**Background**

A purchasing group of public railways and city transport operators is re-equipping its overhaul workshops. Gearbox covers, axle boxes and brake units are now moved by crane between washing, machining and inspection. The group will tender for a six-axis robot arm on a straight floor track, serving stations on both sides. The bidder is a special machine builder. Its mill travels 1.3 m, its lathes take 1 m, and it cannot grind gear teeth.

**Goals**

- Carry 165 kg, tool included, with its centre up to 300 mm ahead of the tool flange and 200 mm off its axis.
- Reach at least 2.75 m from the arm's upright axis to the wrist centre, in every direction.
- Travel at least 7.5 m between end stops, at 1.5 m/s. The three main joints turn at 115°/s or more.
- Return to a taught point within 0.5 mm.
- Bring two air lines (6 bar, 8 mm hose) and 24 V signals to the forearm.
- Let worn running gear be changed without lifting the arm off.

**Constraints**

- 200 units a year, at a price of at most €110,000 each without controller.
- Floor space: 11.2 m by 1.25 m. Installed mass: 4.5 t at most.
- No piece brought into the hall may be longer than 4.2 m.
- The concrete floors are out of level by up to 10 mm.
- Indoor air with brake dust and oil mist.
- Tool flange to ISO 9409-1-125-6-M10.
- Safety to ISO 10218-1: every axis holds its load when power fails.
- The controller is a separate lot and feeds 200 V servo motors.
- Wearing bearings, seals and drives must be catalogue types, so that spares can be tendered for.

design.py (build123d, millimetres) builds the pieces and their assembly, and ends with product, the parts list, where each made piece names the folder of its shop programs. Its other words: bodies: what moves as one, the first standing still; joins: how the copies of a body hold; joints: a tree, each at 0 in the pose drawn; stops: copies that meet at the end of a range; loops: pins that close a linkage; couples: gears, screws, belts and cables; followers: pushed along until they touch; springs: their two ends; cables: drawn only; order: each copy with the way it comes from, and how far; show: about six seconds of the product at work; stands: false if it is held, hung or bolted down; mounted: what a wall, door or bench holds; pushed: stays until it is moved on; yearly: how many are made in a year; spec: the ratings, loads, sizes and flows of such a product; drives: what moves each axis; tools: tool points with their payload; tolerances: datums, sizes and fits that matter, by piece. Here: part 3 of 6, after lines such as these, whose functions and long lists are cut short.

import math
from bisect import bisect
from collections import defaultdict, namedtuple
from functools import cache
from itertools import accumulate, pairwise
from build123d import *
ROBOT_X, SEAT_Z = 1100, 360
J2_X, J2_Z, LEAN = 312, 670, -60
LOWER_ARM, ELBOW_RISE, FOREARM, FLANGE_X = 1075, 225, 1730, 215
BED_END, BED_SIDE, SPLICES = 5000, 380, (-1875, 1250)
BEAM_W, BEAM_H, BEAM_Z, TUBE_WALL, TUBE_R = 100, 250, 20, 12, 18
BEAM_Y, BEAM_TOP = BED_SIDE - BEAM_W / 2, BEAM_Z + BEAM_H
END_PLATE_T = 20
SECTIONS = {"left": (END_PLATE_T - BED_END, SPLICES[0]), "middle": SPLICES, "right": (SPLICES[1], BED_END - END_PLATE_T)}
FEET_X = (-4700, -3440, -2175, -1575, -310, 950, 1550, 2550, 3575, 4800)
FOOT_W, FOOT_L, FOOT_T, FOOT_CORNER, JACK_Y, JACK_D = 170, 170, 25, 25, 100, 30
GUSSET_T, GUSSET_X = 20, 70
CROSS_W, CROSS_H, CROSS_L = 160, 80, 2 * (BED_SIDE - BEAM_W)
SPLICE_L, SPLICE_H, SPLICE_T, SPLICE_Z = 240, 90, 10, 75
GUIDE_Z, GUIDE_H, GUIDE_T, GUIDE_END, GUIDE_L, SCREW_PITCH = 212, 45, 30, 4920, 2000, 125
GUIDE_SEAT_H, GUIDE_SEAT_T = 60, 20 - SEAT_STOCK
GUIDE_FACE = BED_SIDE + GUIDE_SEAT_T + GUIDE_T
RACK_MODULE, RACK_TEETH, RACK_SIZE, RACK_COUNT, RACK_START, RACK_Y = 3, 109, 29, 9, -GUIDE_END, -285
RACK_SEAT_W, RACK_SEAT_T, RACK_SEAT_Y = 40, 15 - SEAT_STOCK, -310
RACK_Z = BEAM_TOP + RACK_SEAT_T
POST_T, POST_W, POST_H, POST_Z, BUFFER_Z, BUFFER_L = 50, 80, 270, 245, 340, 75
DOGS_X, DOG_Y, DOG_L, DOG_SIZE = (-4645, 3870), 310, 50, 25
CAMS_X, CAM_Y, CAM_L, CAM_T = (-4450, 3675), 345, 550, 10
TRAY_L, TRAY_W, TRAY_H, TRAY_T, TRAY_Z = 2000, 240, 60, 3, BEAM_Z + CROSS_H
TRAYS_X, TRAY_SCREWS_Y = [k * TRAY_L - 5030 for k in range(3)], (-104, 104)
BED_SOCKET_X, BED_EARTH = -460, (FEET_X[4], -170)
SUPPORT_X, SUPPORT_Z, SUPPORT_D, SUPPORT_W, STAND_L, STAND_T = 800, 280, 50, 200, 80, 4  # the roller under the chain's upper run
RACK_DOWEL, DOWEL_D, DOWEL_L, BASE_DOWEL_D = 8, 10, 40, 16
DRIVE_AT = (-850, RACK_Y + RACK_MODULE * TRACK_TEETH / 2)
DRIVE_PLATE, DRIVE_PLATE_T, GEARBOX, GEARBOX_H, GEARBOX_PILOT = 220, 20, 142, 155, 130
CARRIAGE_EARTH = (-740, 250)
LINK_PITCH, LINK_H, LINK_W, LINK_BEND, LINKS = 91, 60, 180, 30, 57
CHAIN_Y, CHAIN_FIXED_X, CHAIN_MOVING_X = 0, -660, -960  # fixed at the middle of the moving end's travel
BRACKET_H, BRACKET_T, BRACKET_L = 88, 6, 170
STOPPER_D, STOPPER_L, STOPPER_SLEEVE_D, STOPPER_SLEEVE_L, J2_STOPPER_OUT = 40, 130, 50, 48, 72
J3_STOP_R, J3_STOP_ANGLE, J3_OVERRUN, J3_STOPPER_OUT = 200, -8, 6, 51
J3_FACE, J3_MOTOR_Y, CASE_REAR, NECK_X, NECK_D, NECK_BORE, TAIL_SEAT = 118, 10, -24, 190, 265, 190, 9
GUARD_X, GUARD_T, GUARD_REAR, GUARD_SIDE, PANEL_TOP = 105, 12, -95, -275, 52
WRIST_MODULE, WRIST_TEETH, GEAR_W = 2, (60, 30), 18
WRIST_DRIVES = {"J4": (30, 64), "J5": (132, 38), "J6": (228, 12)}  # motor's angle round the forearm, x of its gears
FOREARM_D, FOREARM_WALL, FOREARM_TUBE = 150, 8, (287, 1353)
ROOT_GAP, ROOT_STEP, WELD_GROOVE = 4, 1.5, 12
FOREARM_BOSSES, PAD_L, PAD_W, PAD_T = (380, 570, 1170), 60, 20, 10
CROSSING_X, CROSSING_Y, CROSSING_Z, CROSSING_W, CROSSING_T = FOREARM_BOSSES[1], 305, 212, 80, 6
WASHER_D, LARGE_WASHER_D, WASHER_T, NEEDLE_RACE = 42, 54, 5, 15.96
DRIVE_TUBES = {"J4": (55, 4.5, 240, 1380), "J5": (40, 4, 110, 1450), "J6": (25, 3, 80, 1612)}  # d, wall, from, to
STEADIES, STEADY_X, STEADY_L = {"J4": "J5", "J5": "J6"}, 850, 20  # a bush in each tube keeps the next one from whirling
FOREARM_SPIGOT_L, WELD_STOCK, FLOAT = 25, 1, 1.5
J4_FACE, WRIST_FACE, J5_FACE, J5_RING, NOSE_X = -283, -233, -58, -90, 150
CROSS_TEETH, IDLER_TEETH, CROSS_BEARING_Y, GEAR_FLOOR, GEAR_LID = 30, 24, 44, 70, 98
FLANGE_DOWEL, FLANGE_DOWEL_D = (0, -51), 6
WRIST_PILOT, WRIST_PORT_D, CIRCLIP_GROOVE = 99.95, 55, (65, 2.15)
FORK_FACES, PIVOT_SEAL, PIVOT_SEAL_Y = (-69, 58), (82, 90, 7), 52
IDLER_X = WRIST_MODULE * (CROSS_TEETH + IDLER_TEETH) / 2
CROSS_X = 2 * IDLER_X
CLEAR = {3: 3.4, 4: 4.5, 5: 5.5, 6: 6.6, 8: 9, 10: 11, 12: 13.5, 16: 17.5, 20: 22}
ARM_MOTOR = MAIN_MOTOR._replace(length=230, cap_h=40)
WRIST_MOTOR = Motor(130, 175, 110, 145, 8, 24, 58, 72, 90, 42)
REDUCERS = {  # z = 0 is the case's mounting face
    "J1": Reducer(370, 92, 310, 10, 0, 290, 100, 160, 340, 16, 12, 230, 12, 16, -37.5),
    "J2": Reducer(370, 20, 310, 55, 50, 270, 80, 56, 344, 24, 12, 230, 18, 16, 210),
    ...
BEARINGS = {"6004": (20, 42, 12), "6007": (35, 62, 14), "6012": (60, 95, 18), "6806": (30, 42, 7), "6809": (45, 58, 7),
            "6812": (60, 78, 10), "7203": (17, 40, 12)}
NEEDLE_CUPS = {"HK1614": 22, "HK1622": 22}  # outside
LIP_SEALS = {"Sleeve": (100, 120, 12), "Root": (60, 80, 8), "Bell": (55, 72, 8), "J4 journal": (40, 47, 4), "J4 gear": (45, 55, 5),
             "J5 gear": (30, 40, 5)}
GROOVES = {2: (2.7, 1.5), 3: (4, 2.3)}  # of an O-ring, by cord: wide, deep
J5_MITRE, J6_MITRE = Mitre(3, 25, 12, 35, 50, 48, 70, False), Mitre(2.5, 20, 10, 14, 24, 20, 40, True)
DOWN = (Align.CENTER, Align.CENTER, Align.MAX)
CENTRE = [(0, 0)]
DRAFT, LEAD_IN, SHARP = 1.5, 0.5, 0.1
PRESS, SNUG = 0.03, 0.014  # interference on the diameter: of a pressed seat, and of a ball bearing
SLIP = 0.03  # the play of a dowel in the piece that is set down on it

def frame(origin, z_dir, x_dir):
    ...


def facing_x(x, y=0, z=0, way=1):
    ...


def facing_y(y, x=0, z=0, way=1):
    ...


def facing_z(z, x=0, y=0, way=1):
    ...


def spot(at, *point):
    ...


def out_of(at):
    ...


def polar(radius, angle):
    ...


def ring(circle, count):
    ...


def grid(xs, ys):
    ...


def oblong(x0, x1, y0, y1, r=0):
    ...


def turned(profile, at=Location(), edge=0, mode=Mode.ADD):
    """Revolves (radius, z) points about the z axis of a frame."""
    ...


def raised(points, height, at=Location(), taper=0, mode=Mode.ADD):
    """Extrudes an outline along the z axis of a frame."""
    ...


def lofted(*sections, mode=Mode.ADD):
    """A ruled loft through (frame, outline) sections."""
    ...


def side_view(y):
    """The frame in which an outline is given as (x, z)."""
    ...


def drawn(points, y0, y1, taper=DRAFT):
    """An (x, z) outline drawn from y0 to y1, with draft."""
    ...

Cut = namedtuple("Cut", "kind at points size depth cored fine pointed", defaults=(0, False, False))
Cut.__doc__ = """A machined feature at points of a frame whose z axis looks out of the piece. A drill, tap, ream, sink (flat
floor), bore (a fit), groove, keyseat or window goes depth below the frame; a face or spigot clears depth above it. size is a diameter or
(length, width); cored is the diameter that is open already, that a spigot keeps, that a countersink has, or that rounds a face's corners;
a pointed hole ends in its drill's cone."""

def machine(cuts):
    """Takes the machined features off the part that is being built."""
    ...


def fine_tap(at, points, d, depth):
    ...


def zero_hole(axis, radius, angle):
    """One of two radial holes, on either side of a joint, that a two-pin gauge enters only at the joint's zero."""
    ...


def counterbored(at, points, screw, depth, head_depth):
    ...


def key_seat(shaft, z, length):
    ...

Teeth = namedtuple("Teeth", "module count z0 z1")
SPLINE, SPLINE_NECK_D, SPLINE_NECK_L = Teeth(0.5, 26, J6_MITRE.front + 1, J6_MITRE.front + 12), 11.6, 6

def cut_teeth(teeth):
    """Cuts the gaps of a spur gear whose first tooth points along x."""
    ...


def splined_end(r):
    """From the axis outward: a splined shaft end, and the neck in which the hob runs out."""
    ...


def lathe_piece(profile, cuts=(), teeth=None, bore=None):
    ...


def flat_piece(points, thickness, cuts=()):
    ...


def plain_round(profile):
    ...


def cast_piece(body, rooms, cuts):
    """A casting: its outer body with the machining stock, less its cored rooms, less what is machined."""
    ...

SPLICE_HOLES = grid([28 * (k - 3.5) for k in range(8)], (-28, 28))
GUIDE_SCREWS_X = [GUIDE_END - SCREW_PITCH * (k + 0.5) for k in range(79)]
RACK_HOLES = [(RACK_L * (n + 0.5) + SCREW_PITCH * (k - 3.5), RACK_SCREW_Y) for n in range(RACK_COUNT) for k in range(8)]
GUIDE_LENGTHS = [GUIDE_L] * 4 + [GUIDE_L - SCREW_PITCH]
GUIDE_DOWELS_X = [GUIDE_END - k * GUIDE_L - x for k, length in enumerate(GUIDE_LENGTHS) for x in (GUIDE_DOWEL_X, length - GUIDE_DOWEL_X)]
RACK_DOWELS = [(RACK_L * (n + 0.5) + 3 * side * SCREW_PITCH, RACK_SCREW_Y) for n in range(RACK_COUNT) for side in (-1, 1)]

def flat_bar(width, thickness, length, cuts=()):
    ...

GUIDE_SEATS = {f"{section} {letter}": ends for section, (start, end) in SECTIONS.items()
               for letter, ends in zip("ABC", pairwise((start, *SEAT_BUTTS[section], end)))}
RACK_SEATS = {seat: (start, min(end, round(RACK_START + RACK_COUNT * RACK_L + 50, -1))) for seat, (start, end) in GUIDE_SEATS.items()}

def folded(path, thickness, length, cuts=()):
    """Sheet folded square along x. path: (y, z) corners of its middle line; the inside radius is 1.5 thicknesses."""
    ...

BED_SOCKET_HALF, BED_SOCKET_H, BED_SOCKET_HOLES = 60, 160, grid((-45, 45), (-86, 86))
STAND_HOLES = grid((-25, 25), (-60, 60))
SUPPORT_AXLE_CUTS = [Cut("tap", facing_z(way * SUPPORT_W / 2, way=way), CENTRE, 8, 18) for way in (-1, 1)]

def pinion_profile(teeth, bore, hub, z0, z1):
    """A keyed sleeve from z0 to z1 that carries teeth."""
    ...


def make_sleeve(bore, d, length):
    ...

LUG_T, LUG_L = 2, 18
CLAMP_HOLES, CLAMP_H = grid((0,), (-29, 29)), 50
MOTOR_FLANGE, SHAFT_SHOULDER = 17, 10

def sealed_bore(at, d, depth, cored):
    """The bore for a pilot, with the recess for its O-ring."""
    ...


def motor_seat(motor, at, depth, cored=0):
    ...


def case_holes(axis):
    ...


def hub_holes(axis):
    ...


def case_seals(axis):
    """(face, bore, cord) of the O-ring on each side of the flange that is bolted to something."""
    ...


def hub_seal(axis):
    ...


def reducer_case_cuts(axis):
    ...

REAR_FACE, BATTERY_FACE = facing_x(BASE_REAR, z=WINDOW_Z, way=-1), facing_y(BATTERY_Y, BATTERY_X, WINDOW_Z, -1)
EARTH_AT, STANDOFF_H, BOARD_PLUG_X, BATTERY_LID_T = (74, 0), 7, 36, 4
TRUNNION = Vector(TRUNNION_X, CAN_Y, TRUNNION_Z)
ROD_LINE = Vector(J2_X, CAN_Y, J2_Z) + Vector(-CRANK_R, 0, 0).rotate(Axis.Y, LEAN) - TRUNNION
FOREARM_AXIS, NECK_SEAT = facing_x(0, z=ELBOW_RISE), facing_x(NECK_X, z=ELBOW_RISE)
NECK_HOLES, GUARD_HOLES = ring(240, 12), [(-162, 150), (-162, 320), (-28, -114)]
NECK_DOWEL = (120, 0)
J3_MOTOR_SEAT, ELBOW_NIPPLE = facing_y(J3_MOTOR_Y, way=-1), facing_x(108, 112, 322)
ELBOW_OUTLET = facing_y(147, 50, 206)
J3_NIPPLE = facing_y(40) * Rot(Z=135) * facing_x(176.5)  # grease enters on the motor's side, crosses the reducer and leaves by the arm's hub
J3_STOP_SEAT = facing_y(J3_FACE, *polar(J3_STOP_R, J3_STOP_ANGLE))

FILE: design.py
WRIST_MOTORS_AT = {axis: polar(WRIST_MODULE * sum(WRIST_TEETH) / 2, angle) for axis, (angle, _) in WRIST_DRIVES.items()}
WRIST_MOTOR_SEATS = [facing_x(CASE_REAR, y, ELBOW_RISE + z, -1) for y, z in WRIST_MOTORS_AT.values()]
ELBOW_JIG_HOLES = [zero_hole(facing_y(J3_FACE - 18), 173, 180), Cut("drill", J3_NIPPLE, CENTRE, 6, 40), fine_tap(J3_NIPPLE, CENTRE, 10, 14)]
ELBOW_CUTS = [
    Cut("face", facing_y(J3_FACE), CENTRE, REDUCERS["J3"].d + 7, 34, 284),
    Cut("bore", facing_y(J3_FACE), CENTRE, REDUCERS["J3"].pilot, 72, 280),
    Cut("tap", facing_y(J3_FACE), case_holes("J3"), 12, 28),
    Cut("face", J3_STOP_SEAT, CENTRE, 130, 6),
    Cut("bore", J3_STOP_SEAT, CENTRE, STOPPER_D - PRESS, STOPPER_L - J3_STOPPER_OUT),
    Cut("face", J3_MOTOR_SEAT, CENTRE, (250, 180), 4),
    *motor_seat(ARM_MOTOR, J3_MOTOR_SEAT, 10, 104),
    Cut("face", NECK_SEAT, CENTRE, NECK_D + 10, 8, NECK_BORE - 10),
    *sealed_bore(NECK_SEAT, NECK_BORE, 10, NECK_BORE - 10),
    Cut("ream", NECK_SEAT, [NECK_DOWEL], DOWEL_D - PRESS, 30),
    Cut("tap", NECK_SEAT, NECK_HOLES, 12, 26),
    Cut("bore", FOREARM_AXIS * Pos(Z=TAIL_SEAT), CENTRE, BEARINGS["6004"][1], BEARINGS["6004"][2] + 2 * FLOAT),
    Cut("face", facing_x(GUARD_X, -175, 235), CENTRE, (70, 280), 6),
    Cut("face", facing_x(GUARD_X, -43, -114), CENTRE, (70, 106), 6),
    Cut("tap", facing_x(GUARD_X), GUARD_HOLES, 8, 18),
    Cut("sink", ELBOW_NIPPLE * Pos(Z=8), CENTRE, 22, 8),
    fine_tap(ELBOW_NIPPLE, CENTRE, 10, 20),
    fine_tap(ELBOW_OUTLET, CENTRE, 12, 20),
    Cut("face", facing_x(CASE_REAR, z=285, way=-1), CENTRE, (370, 214), 10),
    Cut("face", facing_x(CASE_REAR, -80, 150, -1), CENTRE, (184, 122), 10, 63),
    *(cut for at in WRIST_MOTOR_SEATS for cut in motor_seat(WRIST_MOTOR, at, 1 - CASE_REAR)),
]


@cache
def elbow_body():
    with BuildPart() as elbow:
        lofted(*((side_view(y), oblong(CASE_REAR - 9 + lean, 117 - lean, 92 + lean, top, 10))
                 for y, lean, top in ((-138, 4, 350), (-120, 3.5, 364), (0, 0, 368), (112, 3, 364), (147, 4, 335))))
        turned([(0, 90), (NECK_D / 2, 90), (NECK_D / 2, NECK_X + 3), (0, NECK_X + 8)], FOREARM_AXIS)
        turned([(0, 12), (177, 16, 10), (172, J3_FACE + 4), (0, J3_FACE + 4)], facing_y(0))
        raised([(-52, -50), (38, -36, 30), (38, 36, 30), (-52, 50)], 94, J3_STOP_SEAT * Rot(Z=-J3_STOP_ANGLE) * Pos(Z=-90), DRAFT)
        drawn(oblong(-88, 88, -88, 88, 14), 18, J3_MOTOR_Y - 4)
        drawn(oblong(78, GUARD_X + 5, 128, 342, 6), -130, -182)
        drawn(oblong(78, GUARD_X + 5, -134, -94, 6), 20, -48)
    return elbow.part


@cache
def elbow_rooms():
    with BuildPart() as gears:
        raised([(-122, 108, 10), (14, 108, 10), (26, 161, 10), (133, 187, 10), (133, 322, 10), (104, 349, 10), (-122, 349, 20)], 100, facing_x(0))
        turned([(0, 0), (34, 0), (30, TAIL_SEAT), (0, TAIL_SEAT)], FOREARM_AXIS, mode=Mode.SUBTRACT)
        turned(oblong(0, NECK_BORE / 2 - 4, 88, NECK_X + 10), FOREARM_AXIS)
    with BuildPart() as barrel:
        turned([(0, J3_MOTOR_Y - 5), (52, J3_MOTOR_Y - 5), (53, 26, 4), (90, 42, 4), (110, 42, 3), (118, 33, 3), (141, 33, 4), (143, 150), (0, 150)], facing_y(0))
    with BuildPart() as socket:
        turned(oblong(0, STOPPER_D / 2 - 3, J3_STOPPER_OUT - STOPPER_L + 3, 5), J3_STOP_SEAT)
    return gears.part, barrel.part, socket.part


def make_elbow_housing():
    return cast_piece(elbow_body(), elbow_rooms(), ELBOW_CUTS + ELBOW_JIG_HOLES)


GUARD_FRONT, PANEL = facing_x(GUARD_X + GUARD_T), facing_x(GUARD_X + GUARD_T - 5)
AIR_PORTS, TOOL_SOCKET_AT, GLAND_AT, GLAND_HOLES = [(-112, -36), (-112, 24)], (-112, 70), (-40, 36), grid((0,), (-32, 32))
GUARD_CUTS = [Cut("drill", GUARD_FRONT, GUARD_HOLES, 10, GUARD_T), fine_tap(PANEL, AIR_PORTS, 20, 17),
              fine_tap(GUARD_FRONT, [TOOL_SOCKET_AT], 20, 22), Cut("sink", GUARD_FRONT, [GLAND_AT], 42, GUARD_T + 1),
              Cut("tap", GUARD_FRONT * Pos(*GLAND_AT), GLAND_HOLES, 6, 17),
              Cut("tap", GUARD_FRONT, grid((-205,), (150, 320)), 6, 17), Cut("tap", side_view(GUARD_SIDE - 1), grid((-40, 70), (-45,)), 6, 19)]  # for the user's gear


@cache
def guard_body():
    """Parted behind its front plate; the walls thin toward the open rear."""
    side, parting = GUARD_SIDE, facing_x(GUARD_X)

    def walls(lean, t=13):
        return [(-142 - lean, 366 - lean), (side + 68, 366 - lean, 14), (side + lean, 298, 14), (side + lean, -172 + lean, 14), (-10 - lean, -172 + lean),
                (-10 - lean, -172 + t - lean), (side + t - lean, -172 + t - lean, 8), (side + t - lean, 293, 8), (side + 73, 366 - t + lean, 8),
                (-142 - lean, 366 - t + lean)]

    with BuildPart() as guard:
        raised([*walls(0)[:5], (-10, 88), (-142, 88, 4)], GUARD_T, parting, 8)
        lofted((parting, walls(0)), (facing_x(GUARD_REAR), walls(4)))
        raised([(GUARD_REAR - 1, -100), (GUARD_REAR - 1, -175), (GUARD_REAR + 70, -175)], 300, side_view(0), mode=Mode.SUBTRACT)
        raised(oblong(-186, -148, 180, 285, 6), 5, GUARD_FRONT, 10)
        raised(oblong(side + 6, -140, PANEL_TOP + 2, PANEL_TOP + 12, 3), 5, GUARD_FRONT, 10)
        raised(oblong(72, 222, -112, PANEL_TOP, 10), 5, facing_x(GUARD_X + GUARD_T, way=-1), 10, Mode.SUBTRACT)
    return guard.part


def make_motor_guard():
    return cast_piece(guard_body(), [], GUARD_CUTS)


HOSE_D, HOSE_Z = 8, -17


def make_panel_fitting(length, hose=None):
    """hose: the port for the air hose is "straight" or "angled"."""
    with BuildPart() as fitting:
        turned([(0, -10), (10, -10), (10, 0), (15, 0), (15, length, 2), (8, length), (8, 12), (0, 12)])
        raised(ring(38, 6), 10)
        if hose:
            Cylinder(8, 6 - HOSE_Z, align=DOWN)
            port = facing_z(HOSE_Z - 6, way=-1) if hose == "straight" else facing_x(8, z=HOSE_Z)
            machine([Cut("drill", facing_z(12), CENTRE, 6, 13 - HOSE_Z), Cut("drill", port, CENTRE, HOSE_D, 9)])
    return fitting.part


def make_harness_elbow():
    """A flanged conduit elbow, in which the harness fans out to the four motors."""
    with BuildPart() as gland:
        raised(oblong(-25, 25, -41, 41, 14), 6)
        turned([(0, -28), (20, -28), (20, 0), (24, 0), (24, 104, 20), (0, 104)])
        turned(oblong(0, 23, 0, 34), facing_x(0, z=78), edge=2)
        machine([Cut("drill", facing_z(6), GLAND_HOLES, CLEAR[6], 6)])
    return gland.part


# ================================================================ forearm and its three nested shafts: z along J4, from J3
TUBE_SPIGOT = FOREARM_D / 2 - FOREARM_WALL - 0.2
SPIGOT_BORE = round(TUBE_SPIGOT) - 6
WELD_END = [(SPIGOT_BORE, FOREARM_SPIGOT_L), (TUBE_SPIGOT, FOREARM_SPIGOT_L), (TUBE_SPIGOT, 0), (TUBE_SPIGOT + ROOT_STEP, 0), (TUBE_SPIGOT + ROOT_STEP, -ROOT_GAP),
            (FOREARM_D / 2, -WELD_GROOVE)]  # radius, depth in the tube
BELL_END, ROOT_SEAT = FOREARM + J4_FACE, (BEARINGS["6012"][1] - SNUG) / 2
ROOT_END, ROOT_SEAL_X, BELL_WALL = NECK_X - 8, NECK_X + 20, BELL_END - 24
ROOT_PILOT, ROOT_BORE, ROOT_SEAL_BORE = NECK_BORE / 2 + WELD_STOCK, BEARINGS["6012"][1] / 2 - WELD_STOCK, LIP_SEALS["Root"][1] / 2 - WELD_STOCK
FOREARM_ROOT = [(ROOT_BORE, ROOT_END), (ROOT_PILOT - 1.5, ROOT_END), (ROOT_PILOT, ROOT_END + 1.5), (ROOT_PILOT, NECK_X - WELD_STOCK), (NECK_D / 2, NECK_X - WELD_STOCK),
                (NECK_D / 2, NECK_X + 22, 3), (88, NECK_X + 22, 16), *((r, FOREARM_TUBE[0] + z) for r, z in WELD_END[::-1]),
                (SPIGOT_BORE - 4, NECK_X + 42, 8), (36, NECK_X + 33),
                (36, ROOT_SEAL_X + 7), (ROOT_SEAL_BORE, ROOT_SEAL_X + 7), (ROOT_SEAL_BORE, NECK_X + 13), (ROOT_BORE, NECK_X + 13)]
FOREARM_ROOT_SEATS = [Cut("spigot", facing_z(NECK_X, way=-1), CENTRE, NECK_D + 10, 8, NECK_BORE - 0.06),
                      Cut("bore", facing_z(ROOT_END, way=-1), CENTRE, 2 * ROOT_SEAT, 22, 72),
                      Cut("bore", facing_z(NECK_X + 14, way=-1), CENTRE, LIP_SEALS["Root"][1], 14, 72),
                      Cut("keyseat", facing_z(NECK_X, *NECK_DOWEL, -1), CENTRE, (DOWEL_D + 4, DOWEL_D + SLIP), 14)]  # the pilot centres it; the dowel only clocks it
FOREARM_ROOT_CUTS = [Cut("drill", facing_z(NECK_X + 22), NECK_HOLES, CLEAR[12], 22)]
BELL_BORE, BELL_SEAL_BORE = REDUCERS["J4"].pilot / 2 - WELD_STOCK, LIP_SEALS["Bell"][1] / 2 - WELD_STOCK
FOREARM_BELL = [*((r, FOREARM_TUBE[1] - z) for r, z in WELD_END), (FOREARM_D / 2 + 2, BELL_END - 62, 30), (109, BELL_END - 34, 14), (109, BELL_END + WELD_STOCK),
                (BELL_BORE, BELL_END + WELD_STOCK), (BELL_BORE, BELL_WALL, 3), (BELL_SEAL_BORE, BELL_WALL), (BELL_SEAL_BORE, BELL_WALL - 7), (32, BELL_WALL - 7),
                (32, BELL_WALL - 12), (SPIGOT_BORE, BELL_WALL - 12, 6)]
FOREARM_BELL_SEATS = [Cut("face", facing_z(BELL_END), CENTRE, 230, WELD_STOCK, 160), Cut("bore", facing_z(BELL_END), CENTRE, REDUCERS["J4"].pilot, 17, 160),
                      Cut("bore", facing_z(BELL_WALL), CENTRE, LIP_SEALS["Bell"][1], LIP_SEALS["Bell"][2], 64)]
J4_NIPPLE = facing_x(109, z=BELL_WALL + 6)
FOREARM_BELL_CUTS = [Cut("tap", facing_z(BELL_END), case_holes("J4"), 10, 20), fine_tap(J4_NIPPLE, CENTRE, 10, 12), Cut("drill", J4_NIPPLE, CENTRE, 6, 28),
                     zero_hole(Pos(Z=BELL_END - 10), 109, 90)]
PAD_HOLES = grid((-16, 16), (0,))
FOREARM_BOSS_CUTS = [Cut("tap", facing_z(PAD_T / 2), PAD_HOLES, 8, 16)]


def make_forearm_root():
    return lathe_piece(FOREARM_ROOT, FOREARM_ROOT_SEATS + FOREARM_ROOT_CUTS)


def make_forearm_tube():
    return plain_round(oblong(FOREARM_D / 2 - FOREARM_WALL, FOREARM_D / 2, *FOREARM_TUBE))


def make_forearm_bell():
    return lathe_piece(FOREARM_BELL, FOREARM_BELL_SEATS + FOREARM_BELL_CUTS)


def make_forearm_pad():
    return flat_bar(PAD_W, PAD_T, PAD_L, FOREARM_BOSS_CUTS)


SIDE_PAD, CROSSING = facing_y(FOREARM_D / 2 + PAD_T, z=ELBOW_RISE), facing_z(CROSSING_Z - CLAMP_H / 2, y=CROSSING_Y) * Rot(Z=90)
BRACKET_KNEE = (FOREARM_D / 2 + PAD_T + CROSSING_T / 2, CROSSING_Z - (CLAMP_H + CROSSING_T) / 2)
HARNESS_BRACKET = [(BRACKET_KNEE[0], ELBOW_RISE + 18), BRACKET_KNEE, (CROSSING_Y + 15, BRACKET_KNEE[1])]
HARNESS_BRACKET_CUTS = [Cut("drill", Pos(CROSSING_W / 2, 0) * SIDE_PAD * Rot(X=180), PAD_HOLES, CLEAR[8], CROSSING_T + 3),
                        Cut("tap", Pos(CROSSING_W / 2, 0) * CROSSING, CLAMP_HOLES, 8, CROSSING_T + 6)]


def make_harness_bracket():
    return folded(HARNESS_BRACKET, CROSSING_T, CROSSING_W, HARNESS_BRACKET_CUTS)


def make_drive_tube(axis):
    d, wall, start, end = DRIVE_TUBES[axis]
    return plain_round(oblong(d / 2 - wall, d / 2, start, end))


def steady_bush_profile(axis):
    """With room for the tolerances of both cold-drawn tubes (EN 10305-1); it runs in grease, between the shafts' seals."""
    d, wall, *_ = DRIVE_TUBES[axis]
    return oblong(DRIVE_TUBES[STEADIES[axis]][0] / 2 + 0.2, d / 2 - wall - 0.125, 0, STEADY_L)


def make_steady_bush(axis):
    return lathe_piece(steady_bush_profile(axis))


def wrist_teeth(axis, pinion):
    x = WRIST_DRIVES[axis][1] - CASE_REAR * pinion
    return Teeth(WRIST_MODULE, WRIST_TEETH[pinion], x - pinion, x + GEAR_W + pinion)


def wrist_pinion_profile(axis):
    teeth = wrist_teeth(axis, True)
    return pinion_profile(teeth, WRIST_MOTOR.shaft, 42, SHAFT_SHOULDER, max(teeth.z1, WRIST_MOTOR.shaft_l + 2))


def make_wrist_pinion(axis):
    return lathe_piece(wrist_pinion_profile(axis), teeth=wrist_teeth(axis, True), bore=WRIST_MOTOR.shaft)


# Every lip seal runs on a case-hardened, plunge-ground track. On a shaft gear this is just under the bearing's bore and 5 over the tube,
# so that the bearing passes the track, and tube and welds pass the lip, without touching
SEAL_TRACKS = {axis: (LIP_SEALS[seal][0] - 0.04, end) for axis, seal, end in (("J4", "Root", 220), ("J5", "J4 gear", 83), ("J6", "J5 gear", 57))}


def shaft_gear_profile(axis):
    """The gear, the seats of its bearings, its seal's track, and the spigot on which its tube is welded."""
    d, wall, start, _ = DRIVE_TUBES[axis]
    (_, _, z0, z1), (track, track_end) = wrist_teeth(axis, False), SEAL_TRACKS[axis]
    tip, spigot = WRIST_MODULE * (WRIST_TEETH[0] / 2 + 1), d / 2 - wall - 0.1
    shoulder, seat, seat_z, seat_l, bore = {"J4": (34, 30, NECK_X - 4, 19, 21), "J5": (24.5, 22.5, z1 + 8, 7, 14), "J6": (17, 15, z1 + 8, 7, 0)}[axis]
    seat += SNUG / 2
    if axis == "J6":
        tail = (BEARINGS["6004"][0] + SNUG) / 2
        rear = [(0, TAIL_SEAT - 12), (tail, TAIL_SEAT - 12), (tail, TAIL_SEAT), (13, TAIL_SEAT), (13, z0, 1)]
    else:
        pocket, (lip, seal, _) = BEARINGS["6809" if axis == "J4" else "6806"][1] / 2, (v / 2 for v in LIP_SEALS[f"{axis} gear"])
        rear = [(bore, z0 + 26), (lip + 1.5, z0 + 23), (lip + 1.5, z0 + 16), (seal, z0 + 16), (seal, z0 + 7 + FLOAT), (pocket, z0 + 7 + FLOAT), (pocket, z0)]
    return [(tip, z0), (tip, z1), (shoulder, z1, 2), (shoulder, seat_z), (seat, seat_z), (seat, seat_z + seat_l), (track / 2, seat_z + seat_l + 1),
            (track / 2, track_end), (d / 2, track_end + 6), (d / 2, start), (spigot, start), (spigot, start + 8), (bore, start + 8), *rear]


def make_shaft_gear(axis):
    return lathe_piece(shaft_gear_profile(axis), teeth=wrist_teeth(axis, False))


# The J5 and J6 shafts are located beside their mitre gears, and float at the elbow
NECK_BEARING_X, RETAINER_T, THRUST_T = -90, 2, 4
J6_SHOULDER = J5_MITRE.front - RETAINER_T - THRUST_T
JOURNAL_D = {"J4": DRIVE_TUBES["J4"][0], "J5": J5_MITRE.bore, "J6": J6_MITRE.bore}
JOURNAL_FIT = {"J4": -0.05, "J5": -0.02, "J6": -0.02}
KEY_PLACES = {"J4": (BELL_END + 12, 32), "J5": (FOREARM - 58.5, 20)}
KEY_RUN_OUT = {"J4": 0, "J5": 10}  # open to the end, so that the key is pushed in after its gear

JOURNAL_CUTS = {axis: [key_seat(JOURNAL_D[axis], z + KEY_RUN_OUT[axis] / 2, length + KEY_RUN_OUT[axis])] for axis, (z, length) in KEY_PLACES.items()}
JOURNAL_CUTS["J6"] = [Cut("tap", facing_z(FOREARM - SPLINE.z0), CENTRE, 5, 13)]
JOURNAL_SPLINE = SPLINE._replace(z0=FOREARM - SPLINE.z1, z1=FOREARM - SPLINE.z0)
J5_HOLLOW, J5_FLOOR = 28, DRIVE_TUBES["J6"][3] + 10  # J6's tube runs in the J5 journal, and its thrust washer bears on that floor
J5_TRACK, J5_TRACK_END = LIP_SEALS["J4 journal"][0] - 0.04, 1555


def journal_profile(axis):
    """The front end of a drive shaft."""
    d, wall, _, end = DRIVE_TUBES[axis]
    spigot, w, seat, cup = d / 2 - wall - 0.1, FOREARM, (JOURNAL_D[axis] + JOURNAL_FIT[axis]) / 2, (NEEDLE_CUPS["HK1614"] - PRESS) / 2
    seal, nose = LIP_SEALS["J4 journal"][1] / 2, w - J5_MITRE.front - 0.5
    front = {"J4": [(seat, BELL_END + 40), (seal, BELL_END + 40), (seal, BELL_END + 36), (21, BELL_END + 36)],
             "J5": [(J5_TRACK / 2, J5_TRACK_END), (d / 2, J5_TRACK_END + 1), (d / 2, w + NECK_BEARING_X), (seat, w + NECK_BEARING_X), (seat, nose), (cup, nose),
                    (cup, nose - 14.5), (8.5, nose - 14.5), (8.5, J5_FLOOR, SHARP), (J5_HOLLOW / 2, J5_FLOOR)],
             "J6": [(d / 2, end + 8), (NEEDLE_RACE / 2, end + 8), (NEEDLE_RACE / 2, w - J6_SHOULDER, SHARP), (seat, w - J6_SHOULDER),
                    *((r, w - z, *corner) for r, z, *corner in splined_end(seat)[::-1])]}[axis]
    return [(front[-1][0], end - 8), (spigot, end - 8), (spigot, end), (front[0][0], end), *front]


def make_journal(axis):
    return lathe_piece(journal_profile(axis), JOURNAL_CUTS[axis], JOURNAL_SPLINE if axis == "J6" else None)


MITRE_SPACER = oblong(17.6, 21, 0, -J5_MITRE.back - NECK_BEARING_X - BEARINGS["6007"][2])
MITRE_SHIM = oblong(7.1, 10.75, 0, CROSS_BEARING_Y - J6_MITRE.back)
GEAR_RETAINER, THRUST_COLLAR = (16.5, 43.5, RETAINER_T), (14.02, 29, J6_SHOULDER - J6_MITRE.back)  # bore, outside, thickness


def make_gear_retainer():
    """Keeps J5's mitre gear on its journal; ground at assembly, it sets the end play of the J6 shaft."""
    return make_sleeve(*GEAR_RETAINER)


def make_thrust_collar():
    """Backs the thrust bearing; ground at assembly, it sets the backlash of J6's first mitre gears.
    It is hardened, and its sharp-edged bore leaves 40 mm2 on the journal's hardened shoulder."""
    return make_sleeve(*THRUST_COLLAR)


def make_mitre_shim():
    """Faced to length at assembly, it sets the backlash of J6's mitre gears."""
    return lathe_piece(MITRE_SHIM)


def make_end_washer():
    return make_sleeve(CLEAR[8], WASHER_D, WASHER_T)


def make_large_end_washer():
    return make_sleeve(CLEAR[8], LARGE_WASHER_D, WASHER_T)


def make_mitre_spacer():
    """Faced to length at assembly, it sets the backlash of J5's mitre gears."""
    return lathe_piece(MITRE_SPACER)


# ================================================================ wrist, both castings parted at z = 0
WRIST_SEAT, WRIST_SCREW_SEAT, J5_SEAT = facing_x(WRIST_FACE, way=-1), facing_x(WRIST_FACE + 22), facing_y(J5_FACE, way=-1)
CROSS_SEAT_Y = CROSS_BEARING_Y + 2 * BEARINGS["7203"][2]
WRIST_PORT, J4_OUTLET = facing_x(58), facing_z(-44, -125, way=-1)  # the port lets gears, keys and a driver in along the shafts
WRIST_BODY_JIG_HOLES = [fine_tap(J4_OUTLET * Pos(Z=1), CENTRE, 12, 18), zero_hole(facing_x(WRIST_FACE + 10), 95, 90), zero_hole(facing_y(46), 65, 90)]
WRIST_BODY_CUTS = [
    Cut("face", J5_SEAT, CENTRE, 150, 6, 82),
    Cut("bore", J5_SEAT, CENTRE, 90, 28, 82),
    Cut("tap", J5_SEAT, hub_holes("J5"), 10, 19),
    Cut("face", facing_y(CROSS_SEAT_Y), CENTRE, 84, 6),
    Cut("spigot", facing_y(PIVOT_SEAL_Y), CENTRE, 140, 21, PIVOT_SEAL[0]),
    Cut("spigot", facing_y(FORK_FACES[1] - 1), CENTRE, 110, 12, 64),
    Cut("spigot", facing_y(FORK_FACES[1]), CENTRE, 102, 11, BEARINGS["6812"][0] + SNUG),
    Cut("sink", facing_y(CROSS_SEAT_Y), CENTRE, 34, 30),
    Cut("bore", facing_y(CROSS_SEAT_Y), CENTRE, BEARINGS["7203"][1], CROSS_SEAT_Y - CROSS_BEARING_Y, 34),
    Cut("spigot", WRIST_SEAT, CENTRE, 200, 6, WRIST_PILOT),
    Cut("bore", facing_x(NECK_BEARING_X - 10, way=-1), CENTRE, BEARINGS["6007"][1], BEARINGS["6007"][2] + 10, 52),
    Cut("groove", facing_x(NECK_BEARING_X - CIRCLIP_GROOVE[1], way=-1), CENTRE, *CIRCLIP_GROOVE),
    Cut("sink", WRIST_PORT * Pos(Z=8), CENTRE, WRIST_PORT_D + 5, 8),
    Cut("bore", WRIST_PORT, CENTRE, WRIST_PORT_D, 12),
    Cut("drill", WRIST_SEAT, hub_holes("J4"), CLEAR[10], 28),
    Cut("back face", WRIST_SCREW_SEAT * Rot(X=180), CENTRE, 194, 10, 116),
]


@cache
def wrist_casting():
    x = WRIST_FACE
    with BuildPart() as body:
        turned([(0, x - 5), (56, x - 5), (95, x - 3), (95, x + 23, 4), (56, x + 29, 5), (54, x + 50, 20), (44, x + 85, 40), (44, -20), (0, -20)], facing_x(0))
        turned([(0, J5_FACE - 6), (70, J5_FACE - 3), (70, -41, 2), (65, -36, 4), (65, 57), (35, 63), (34, CROSS_SEAT_Y + 2), (0, CROSS_SEAT_Y + 6)], facing_y(0))
    return body.part


@cache
def wrist_room():
    with BuildPart() as room:
        turned([(0, WRIST_FACE - 12), (36, WRIST_FACE - 12), (33, NECK_BEARING_X - 8), (27, NECK_BEARING_X + 2), (27, -58), (37, -44),
                (42, -40), (42, -20), (0, -20)], facing_x(0))
        turned([(0, J5_FACE - 8), (42, J5_FACE - 8), (42, -35), (56, -18, 10), (56, 20, 10), (44, 41, 4), (0, 41)], facing_y(0))
        split(bisect_by=Plane(WRIST_PORT).offset(-10), keep=Keep.BOTTOM)
    return room.part


def make_wrist_body():
    return cast_piece(wrist_casting(), [wrist_room()], WRIST_BODY_CUTS + WRIST_BODY_JIG_HOLES)


GEAR_ARM = [(NOSE_X - 2, -56, 6), (NOSE_X - 0.5, 0), (NOSE_X - 2, 56, 6), (-20, 62, 30), (-62, 34, 16), (-65, 0), (-62, -34, 16), (-20, -62, 30)]
GEAR_LID_HOLES = [(x, side * z) for x, z in ((136, 45), (90, 47), (45, 49), (0, 51), (-48, 28)) for side in (-1, 1)]
RING_SEAT, NOSE_SEAT, PLUG_SEAT = facing_y(J5_RING, way=-1), facing_x(NOSE_X), facing_y(-40, CROSS_X, way=-1)
TILT_JIG_HOLES = [zero_hole(facing_y(66), 61.5, 90), zero_hole(facing_x(NOSE_X - 8), 92, 90)]
TILT_CUTS = [
    Cut("face", facing_y(GEAR_LID, 42), CENTRE, (240, 150), 7),
    *(Cut("sink", facing_y(GEAR_LID, x), CENTRE, d, GEAR_LID - GEAR_FLOOR) for x, d in ((0, 82), (IDLER_X, 62), (CROSS_X, 68))),
    Cut("tap", facing_y(GEAR_LID), GEAR_LID_HOLES, 6, 15),
    Cut("bore", facing_y(GEAR_FLOOR), CENTRE, BEARINGS["6812"][1] - SNUG, 16),
    Cut("ream", facing_y(GEAR_FLOOR, IDLER_X), CENTRE, 16 - PRESS, 12),
    Cut("sink", facing_y(GEAR_FLOOR, CROSS_X), CENTRE, 34, 32),
    Cut("bore", facing_y(GEAR_FLOOR, CROSS_X), CENTRE, BEARINGS["7203"][1], GEAR_FLOOR - CROSS_BEARING_Y, 34),
    Cut("face", RING_SEAT, CENTRE, 224, 7, 160),
    Cut("bore", RING_SEAT, CENTRE, REDUCERS["J5"].pilot, 22, 160),
    Cut("tap", RING_SEAT, case_holes("J5"), 8, 18),
    Cut("groove", facing_y(FORK_FACES[0], way=-1), CENTRE, 218, 5, 160),
    Cut("face", facing_y(FORK_FACES[1], way=-1), CENTRE, 124, 4, 76),
    Cut("sink", facing_y(J5_RING - 8, CROSS_X, way=-1), CENTRE, 14, 58),
    fine_tap(PLUG_SEAT, CENTRE, 12, 18),
    Cut("face", NOSE_SEAT, CENTRE, 196, 7, 60),
    Cut("bore", NOSE_SEAT, CENTRE, REDUCERS["J6"].pilot, 4.5, 60),
    Cut("tap", NOSE_SEAT, case_holes("J6"), 8, 16),
]


@cache
def tilt_body():
    """A fork: the ring for J5's reducer on one side, the gear arm for J6 on the other, and the nose between them."""
    with BuildPart() as fork:
        turned([(0, J5_RING - 7), (107, J5_RING - 3), (107, FORK_FACES[0] + 3, 2), (0, FORK_FACES[0] + 3)], facing_y(0))
        turned([(0, FORK_FACES[1] - 3), (50, FORK_FACES[1] - 3), (54, GEAR_FLOOR - 8), (0, GEAR_FLOOR - 8)], facing_y(0))
        lofted((side_view(-70), [(60, -84), (140, -56), (140, 56), (60, 84)]), (side_view(-88), [(60, -82), (140, -24), (140, 24), (60, 82)]))
        turned([(0, CROSS_X), (38, CROSS_X), (42, 128, 4), (92, 130, 4), (92, NOSE_X + 3), (0, NOSE_X + 7)], facing_x(0))
        turned([(0, -42), (30, -42, 4), (39, -32, 6), (39, 60), (0, 60)], facing_y(0, CROSS_X))
        with BuildPart():
            raised(GEAR_ARM, GEAR_LID - 51, facing_y(FORK_FACES[1] + 0.5))
            raised([(50, -70), (GEAR_LID + 3, -70), (GEAR_LID + 6, 0), (GEAR_LID + 3, 70), (50, 70)], 260, facing_x(-80), mode=Mode.INTERSECT)
    return fork.part


@cache
def tilt_rooms():
    with BuildPart() as gears:
        turned([(0, -30), (30, -30, 8), (30, 41, 4), (0, 41)], facing_y(0, CROSS_X))
        turned([(0, CROSS_X), (29, CROSS_X), (31, NOSE_X + 9), (0, NOSE_X + 9)], facing_x(0))
    with BuildPart() as eye:
        turned(oblong(0, 81, J5_RING - 9, FORK_FACES[0] + 4), facing_y(0))
    return gears.part, eye.part


def make_tilt_housing():
    return cast_piece(tilt_body(), tilt_rooms(), TILT_CUTS + TILT_JIG_HOLES)


J5_COVER = [(0, 30), (85.05, 30, 2), (85.05, 0), (107, 0), (107, 14, 3), (95, 16, 3), (93, 38, 8), (20, 41), (0, 41)]
J5_COVER_CUTS = [*counterbored(facing_z(41), case_holes("J5"), 8, 41, 29), fine_tap(facing_z(41), CENTRE, 12, 19)]
GEAR_LID_T = 10
GEAR_LID_CUTS = [*counterbored(facing_z(GEAR_LID_T), GEAR_LID_HOLES, 6, GEAR_LID_T, 4), fine_tap(facing_z(GEAR_LID_T), [(-25, 0)], 10, 16)]
CROSS_SHAFT_TEETH, IDLER_GEAR_TEETH = (Teeth(WRIST_MODULE, count, 75, 75 + GEAR_W) for count in (CROSS_TEETH, IDLER_TEETH))
CROSS_SHAFT_END = J6_MITRE.bore + JOURNAL_FIT["J6"]
CROSS_SHAFT = [*splined_end(CROSS_SHAFT_END / 2), (CROSS_SHAFT_END / 2, CROSS_BEARING_Y + 0.5), (8.5, CROSS_BEARING_Y + 0.5), (8.5, CROSS_SEAT_Y), (11.5, CROSS_SEAT_Y),
               (11.5, 75, 1), (32, 75), (32, 75 + GEAR_W), (4.95, 75 + GEAR_W), (4.95, GEAR_LID - 1), (0, GEAR_LID - 1)]
CROSS_SHAFT_CUTS = [Cut("tap", facing_z(SPLINE.z0, way=-1), CENTRE, 5, 13)]
IDLER_GEAR = pinion_profile(IDLER_GEAR_TEETH, NEEDLE_CUPS["HK1622"] - PRESS, 30, GEAR_FLOOR + 0.3, GEAR_LID - 0.3)
# ISO 9409-1-125-6-M10
TOOL_FLANGE = [(0, -21), (34.98, -21), (34.98, -17), (80, -17), (80, 0), (40, 0), (40, -8), (0, -8)]
TOOL_FLANGE_CUTS = [*counterbored(facing_z(0), hub_holes("J6"), 8, 17, 9), Cut("tap", Rot(Z=30), ring(125, 6), 10, 24),
                    Cut("ream", facing_z(0), [(0, 62.5)], 10, 12),
                    Cut("keyseat", facing_z(-17, *FLANGE_DOWEL, -1) * Rot(Z=90), CENTRE, (FLANGE_DOWEL_D + 4, FLANGE_DOWEL_D + SLIP), 9),
                    zero_hole(Pos(Z=-9), 80, 90)]


def make_j5_cover():
    return lathe_piece(J5_COVER, J5_COVER_CUTS)


def make_gear_lid():
    return flat_piece(GEAR_ARM, GEAR_LID_T, GEAR_LID_CUTS)


def make_cross_shaft():
    with BuildPart() as shaft:
        add(lathe_piece(CROSS_SHAFT, CROSS_SHAFT_CUTS, CROSS_SHAFT_TEETH))
        cut_teeth(SPLINE)
    return shaft.part


def make_idler_gear():
    return lathe_piece(IDLER_GEAR, teeth=IDLER_GEAR_TEETH)


def make_tool_flange():
    return lathe_piece(TOOL_FLANGE, TOOL_FLANGE_CUTS)


ROBOT = Pos(ROBOT_X, 0, SEAT_Z)
ARM = ROBOT * Pos(J2_X, 0, J2_Z) * Rot(Y=LEAN) * frame((0, 0, 0), (0, 1, 0), (0, 0, 1))
ELBOW = Pos((ARM * Pos(LOWER_ARM, 0)).position)
SHAFTS = ELBOW * FOREARM_AXIS
WRIST = ELBOW * Pos(FOREARM, 0, ELBOW_RISE)
CAN = ROBOT * frame(TRUNNION, ROD_LINE, (0, 1, 0))
X, Y, Z = Vector(1, 0, 0), Vector(0, 1, 0), Vector(0, 0, 1)


CHAIN_START = Vector(CHAIN_FIXED_X, CHAIN_Y, TRAY_Z + TRAY_T + LINK_H / 2)


def chain_pose(travel):
    """Each link's heading and first pin, with the carriage moved by travel."""
    end = spot(ROBOT, CHAIN_MOVING_X + travel, CHAIN_Y, BRACKET_H + LINK_H / 2)
    flat, slope = LINKS / 3, 0
    for _ in range(30):
        headings = [max(min(180 - LINK_BEND * (k - flat), 180), slope) for k in range(LINKS - 1)]
        steps = [polar(LINK_PITCH, a) for a in headings]
        flat += (CHAIN_START.X + sum(x for x, _ in steps) - end.X) / (2 * LINK_PITCH)
        slope += math.degrees((end.Z - CHAIN_START.Z - sum(z for _, z in steps)) / (LINK_PITCH * (LINKS - 7 - flat)))
    return headings + [0], list(accumulate((Vector(x, 0, z) for x, z in steps), initial=CHAIN_START))


def chain_bends(travel):
    headings = chain_pose(travel)[0]
    return [a - b for a, b in zip(headings, headings[1:])]


def meshing(toward, teeth, own_teeth, turn=0):
    """The turn of a gear that lies at the angle toward from a gear with that turn."""
    return toward + 180 + 180 / own_teeth + (toward - turn) * teeth / own_teeth


# ================================================================ order of assembly
PLACES, BODIES, JOINS, BENCHES = defaultdict(list), defaultdict(list), [], [[]]


def copies(name, body, places):
    names = []
    for at in places if isinstance(places, list) else [places]:
        PLACES[name].append(at)
        names.append(f"{name}-{len(PLACES[name])}")
    BODIES[body] += names
    return names


def step(names, way=None, travel=100):
    """way: where it comes from, or a list of moves from its place outward."""
    how = {} if way is None else {"path": way} if isinstance(way, list) else {"from": way, "travel": travel}
    BENCHES[-1].append({"put": names, **how})


def put(name, body, places, way=None, travel=100, **joins):
    names = copies(name, body, places)
    step(names, way, travel)
    for kind, others in joins.items():
        JOINS.extend([one, other, kind] for one in names for other in ([others] if isinstance(others, str) else others))
    return names if isinstance(places, list) else names[0]


def screws(d, length, body, at, points=CENTRE, kind="Screw", locked=False):
    return put(f"{kind} M{d}x{length}" + ", thread lock" * locked, body, [at * Pos(*p) for p in points], out_of(at), length + 2)


def from_the_side(name, body, at, points, lift):
    """Each comes in toward the pattern's middle, and then goes down by lift."""
    for p in points:
        put(name, body, at * Pos(*p), [out_of(at) * lift, spot(at, *p, 0) - spot(at)])


def begin():
    BENCHES.append([])


def finish(group):
    steps = BENCHES.pop()
    BENCHES[0].append({"group": group, "steps": steps})


def bring(group, way=None, travel=100):
    finish(group)
    step(["@" + group], way, travel)


def bearing(name, at, way, travel, inner, outer):
    """inner, outer: the body and the copy on which each ring is seated."""
    rings = [copies(f"Bearing {name} {side}", body, at)[0] for side, (body, _) in (("inner", inner), ("outer", outer))]
    step(rings, way, travel)
    # Rings on seats of nominal size are push fits, free to find their place along the axis
    JOINS.extend([one, seat, "press"] for one, (_, seat) in zip(rings, (inner, outer)))


def keyed(shaft, hub):
    JOINS.append([shaft, hub, "press"])  # a keyed push fit, each side in its own bearings, which pulls apart by hand


def servo(kind, at, body, rotor_body, rotor_at=None):
    fixed = [copies(f"{kind} motor {part}", body, at)[0] for part in ("stator", "brake", "encoder", "cap")]
    rotor = copies(f"{kind} motor rotor", rotor_body, rotor_at or at)
    step(fixed + rotor, -out_of(at) if BENCHES[-1] else None, 90)
    return rotor[0]


def face_ring(body, face, bore, cord):
    put(f"O-ring {bore}x{cord}", body, face * Pos(Z=-GROOVES[cord][1] / 2), out_of(face), 75)


def lip_seal(name, body, at, way, travel, seat):
    put(f"{name} seal", body, at, way, travel, press=seat)


def reducer(axis, at, case, carrier, shaft):
    """Begins a group with a reducer and its O-rings."""
    hub = at * Rot(Z=(LEAN - 90) * (carrier == "lower arm"))
    begin()
    step([copies(f"{axis} reducer {part}", *place)[0] for part, *place in (("case", case, at), ("carrier", carrier, hub), ("input", shaft, at))])
    for body, seals in ((case, case_seals(axis)), (carrier, [hub_seal(axis)])):
        for face, bore, cord in seals:
            face_ring(body, at * face, bore, cord)


def case_screws(axis, length, body, at):
    screws(REDUCERS[axis].screw, length, body, at * Pos(Z=REDUCERS[axis].flange - reducer_case_cuts(axis)[1].depth), case_holes(axis))


def end_screw(washer, thickness, d, length, body, at, travel=20):
    put(washer, body, at, out_of(at), travel)
    screws(d, length, body, at * Pos(Z=thickness), locked=True)


def bolts(body, at, points, grip):
    screws(6, 20, body, at, points)
    put("Lock nut", body, [at * facing_z(-grip, *p, -1) for p in points], -out_of(at), 15)


def earth(body, at):
    put("Earth lug", body, at, out_of(at), 10)
    screws(6, 8, body, at * Pos(Z=LUG_T))


BED_SOCKET_AT, BED_EARTH_AT = Pos(BED_SOCKET_X, CHAIN_Y, TRAY_Z + TRAY_T), Pos(*BED_EARTH, TRAY_Z) * Rot(Z=180)
SUPPORT_AT = facing_y(CHAIN_Y, SUPPORT_X, SUPPORT_Z)
CARRIAGE_EARTH_AT, BASE_EARTH_AT = ROBOT * Pos(*CARRIAGE_EARTH), ROBOT * REAR_FACE * Pos(*EARTH_AT) * Rot(Y=180)


def build_bed():
    foot_frames = {(x, side): Pos(x, side * BED_SIDE, BEAM_Z) * Rot(Z=90 - 90 * side) for x in FEET_X for side in (-1, 1)}
    put("Floor pad", "bed", [at * Pos(0, JACK_Y, -BEAM_Z) for at in foot_frames.values()])
    for section, (start, end) in SECTIONS.items():
        stations = [x for x in FEET_X if start < x < end]
        begin()
        near = put(f"Near {section} beam", "bed", Pos(start, -BEAM_Y, BEAM_Z + BEAM_H / 2))
        members = put("Cross member", "bed", [Pos(x, -CROSS_L / 2, BEAM_Z + CROSS_H / 2) * Rot(Z=90) for x in stations], Y, weld=near)
        far = put(f"Far {section} beam", "bed", Pos(start, BEAM_Y, BEAM_Z + BEAM_H / 2), Y, weld=members)
        bars = [seat for seat in GUIDE_SEATS if seat.startswith(section)]
        for seat in bars:
            put(f"Rack seat {seat}", "bed", Pos(sum(RACK_SEATS[seat]) / 2, RACK_SEAT_Y, BEAM_TOP + RACK_SEAT_T / 2), Z, weld=near)
        for x in DOGS_X:
            if start < x < end:
                put("Switch dog", "bed", Pos(x, DOG_Y, BEAM_TOP + DOG_SIZE / 2), Z, weld=far)
        for x in CAMS_X:
            if start < x < end:
                put("Limit cam", "bed", Pos(x, CAM_Y, BEAM_TOP + CAM_T / 2), Z, weld=far)
        for side, beam in ((-1, near), (1, far)):
            for seat in bars:
                put(f"Guide seat {seat}", "bed", facing_y(side * (BED_SIDE + GUIDE_SEAT_T / 2), sum(GUIDE_SEATS[seat]) / 2, GUIDE_Z, side), Y * side, weld=beam)
            if way := {"left": -1, "right": 1}.get(section):
                put("End plate", "bed", facing_x(way * (BED_END - END_PLATE_T), side * BEAM_Y, POST_Z, way), X * way, weld=beam)
            for x in stations:
                foot = put("Foot", "bed", foot_frames[x, side], Y * side, weld=beam)
                gussets = [foot_frames[x, side] * facing_x(u - GUSSET_T / 2, z=FOOT_T) for u in (-GUSSET_X, GUSSET_X)]
                put("Gusset", "bed", gussets, Y * side, 210, weld=[beam, foot])
        jacks = [foot_frames[x, side] * Pos(0, JACK_Y) for x in stations for side in (-1, 1)]
        put("Levelling anchor", "bed", [at * Pos(Z=-BEAM_Z) for at in jacks], Z, 50)
        bring(f"{section} section", Z, 300)
    for start in TRAYS_X:
        at, points = Pos(start, CHAIN_Y, TRAY_Z), grid([x - start for x in FEET_X if 0 < x - start < TRAY_L], TRAY_SCREWS_Y)
        put("Chain tray", "bed", at, Z, 220)
        put("Washer M6", "bed", [at * Pos(*p, TRAY_T) for p in points], Z, 70)
        screws(6, 16, "bed", at * Pos(Z=TRAY_T + 1.6), points)
    earth("bed", BED_EARTH_AT)
    for side in (-1, 1):
        for x in SPLICES:
            at = facing_y(side * BED_SIDE, x, SPLICE_Z, side)
            put("Splice plate", "bed", at, Y * side, 50)
            screws(10, 20, "bed", at * Pos(Z=SPLICE_T), SPLICE_HOLES)
        for k, length in enumerate(GUIDE_LENGTHS):
            name = "Guide bar" if length == GUIDE_L else "Short guide bar"
            put(name, "bed", facing_y(side * (GUIDE_FACE - GUIDE_T), GUIDE_END - k * GUIDE_L, GUIDE_Z, side), Y * side, 50)
        screws(10, 30, "bed", facing_y(side * (GUIDE_FACE - 12), 0, GUIDE_Z, side), grid(GUIDE_SCREWS_X, (0,)))
    at = Pos(RACK_START, RACK_Y, RACK_Z)
    put("Rack", "bed", at, Z, 50)
    screws(8, 30, "bed", at * Pos(Z=RACK_SIZE - 8), RACK_HOLES)
    for seat, (start, end) in GUIDE_SEATS.items():
        put("Rack dowel", "bed", [at * Pos(*p, 1 - RACK_SEAT_T) for p in RACK_DOWELS if start < RACK_START + p[0] < end], Z, 50, press=f"Rack seat {seat}-1")
        for k, side in enumerate((-1, 1)):
            if places := [facing_y(side * (GUIDE_FACE - 3 - DOWEL_L), x, GUIDE_Z, side) for x in GUIDE_DOWELS_X if start < x < end]:
                put("Guide dowel", "bed", places, Y * side, 50, press=f"Guide seat {seat}-{k + 1}")
    put("Bed socket", "bed", BED_SOCKET_AT, Z)
    bolts("bed", BED_SOCKET_AT * Pos(Z=6), BED_SOCKET_HOLES, 6 + TRAY_T)
    stand = Pos(SUPPORT_X, CHAIN_Y, TRAY_Z + TRAY_T)
    put("Roller stand", "bed", [stand * Rot(Z=turn) * Pos(-STAND_L / 2, 0) for turn in (0, 180)], Z, 70)
    bolts("bed", stand * Pos(Z=STAND_T), STAND_HOLES, STAND_T + TRAY_T)
    step(copies("Support roller axle", "bed", SUPPORT_AT) + copies("Support roller", "support roller", SUPPORT_AT), Z, 60)
    for cut in SUPPORT_AXLE_CUTS:
        screws(8, 16, "bed", SUPPORT_AT * cut.at * Pos(Z=STAND_T), locked=True)


def rack_phase(x, teeth):
    """The turn of a pinion, seen from above, that meshes with the rack at x."""
    return -90 - math.degrees((x - RACK_START) / (RACK_MODULE * teeth / 2))


ROLLERS = []
GEARBOX_AT = ROBOT * facing_z(DRIVE_PLATE_T, *DRIVE_AT, -1)
TRACK_MOTOR_AT = GEARBOX_AT * Pos(Z=-GEARBOX_H) * Rot(Z=90)
CHAIN_BODIES = ["bed", *(f"chain link {k}" for k in range(1, LINKS - 1)), "carriage"]
CHAIN_FRAMES = [Pos(pin) * Rot(Y=-heading) for heading, pin in zip(*chain_pose(0))]
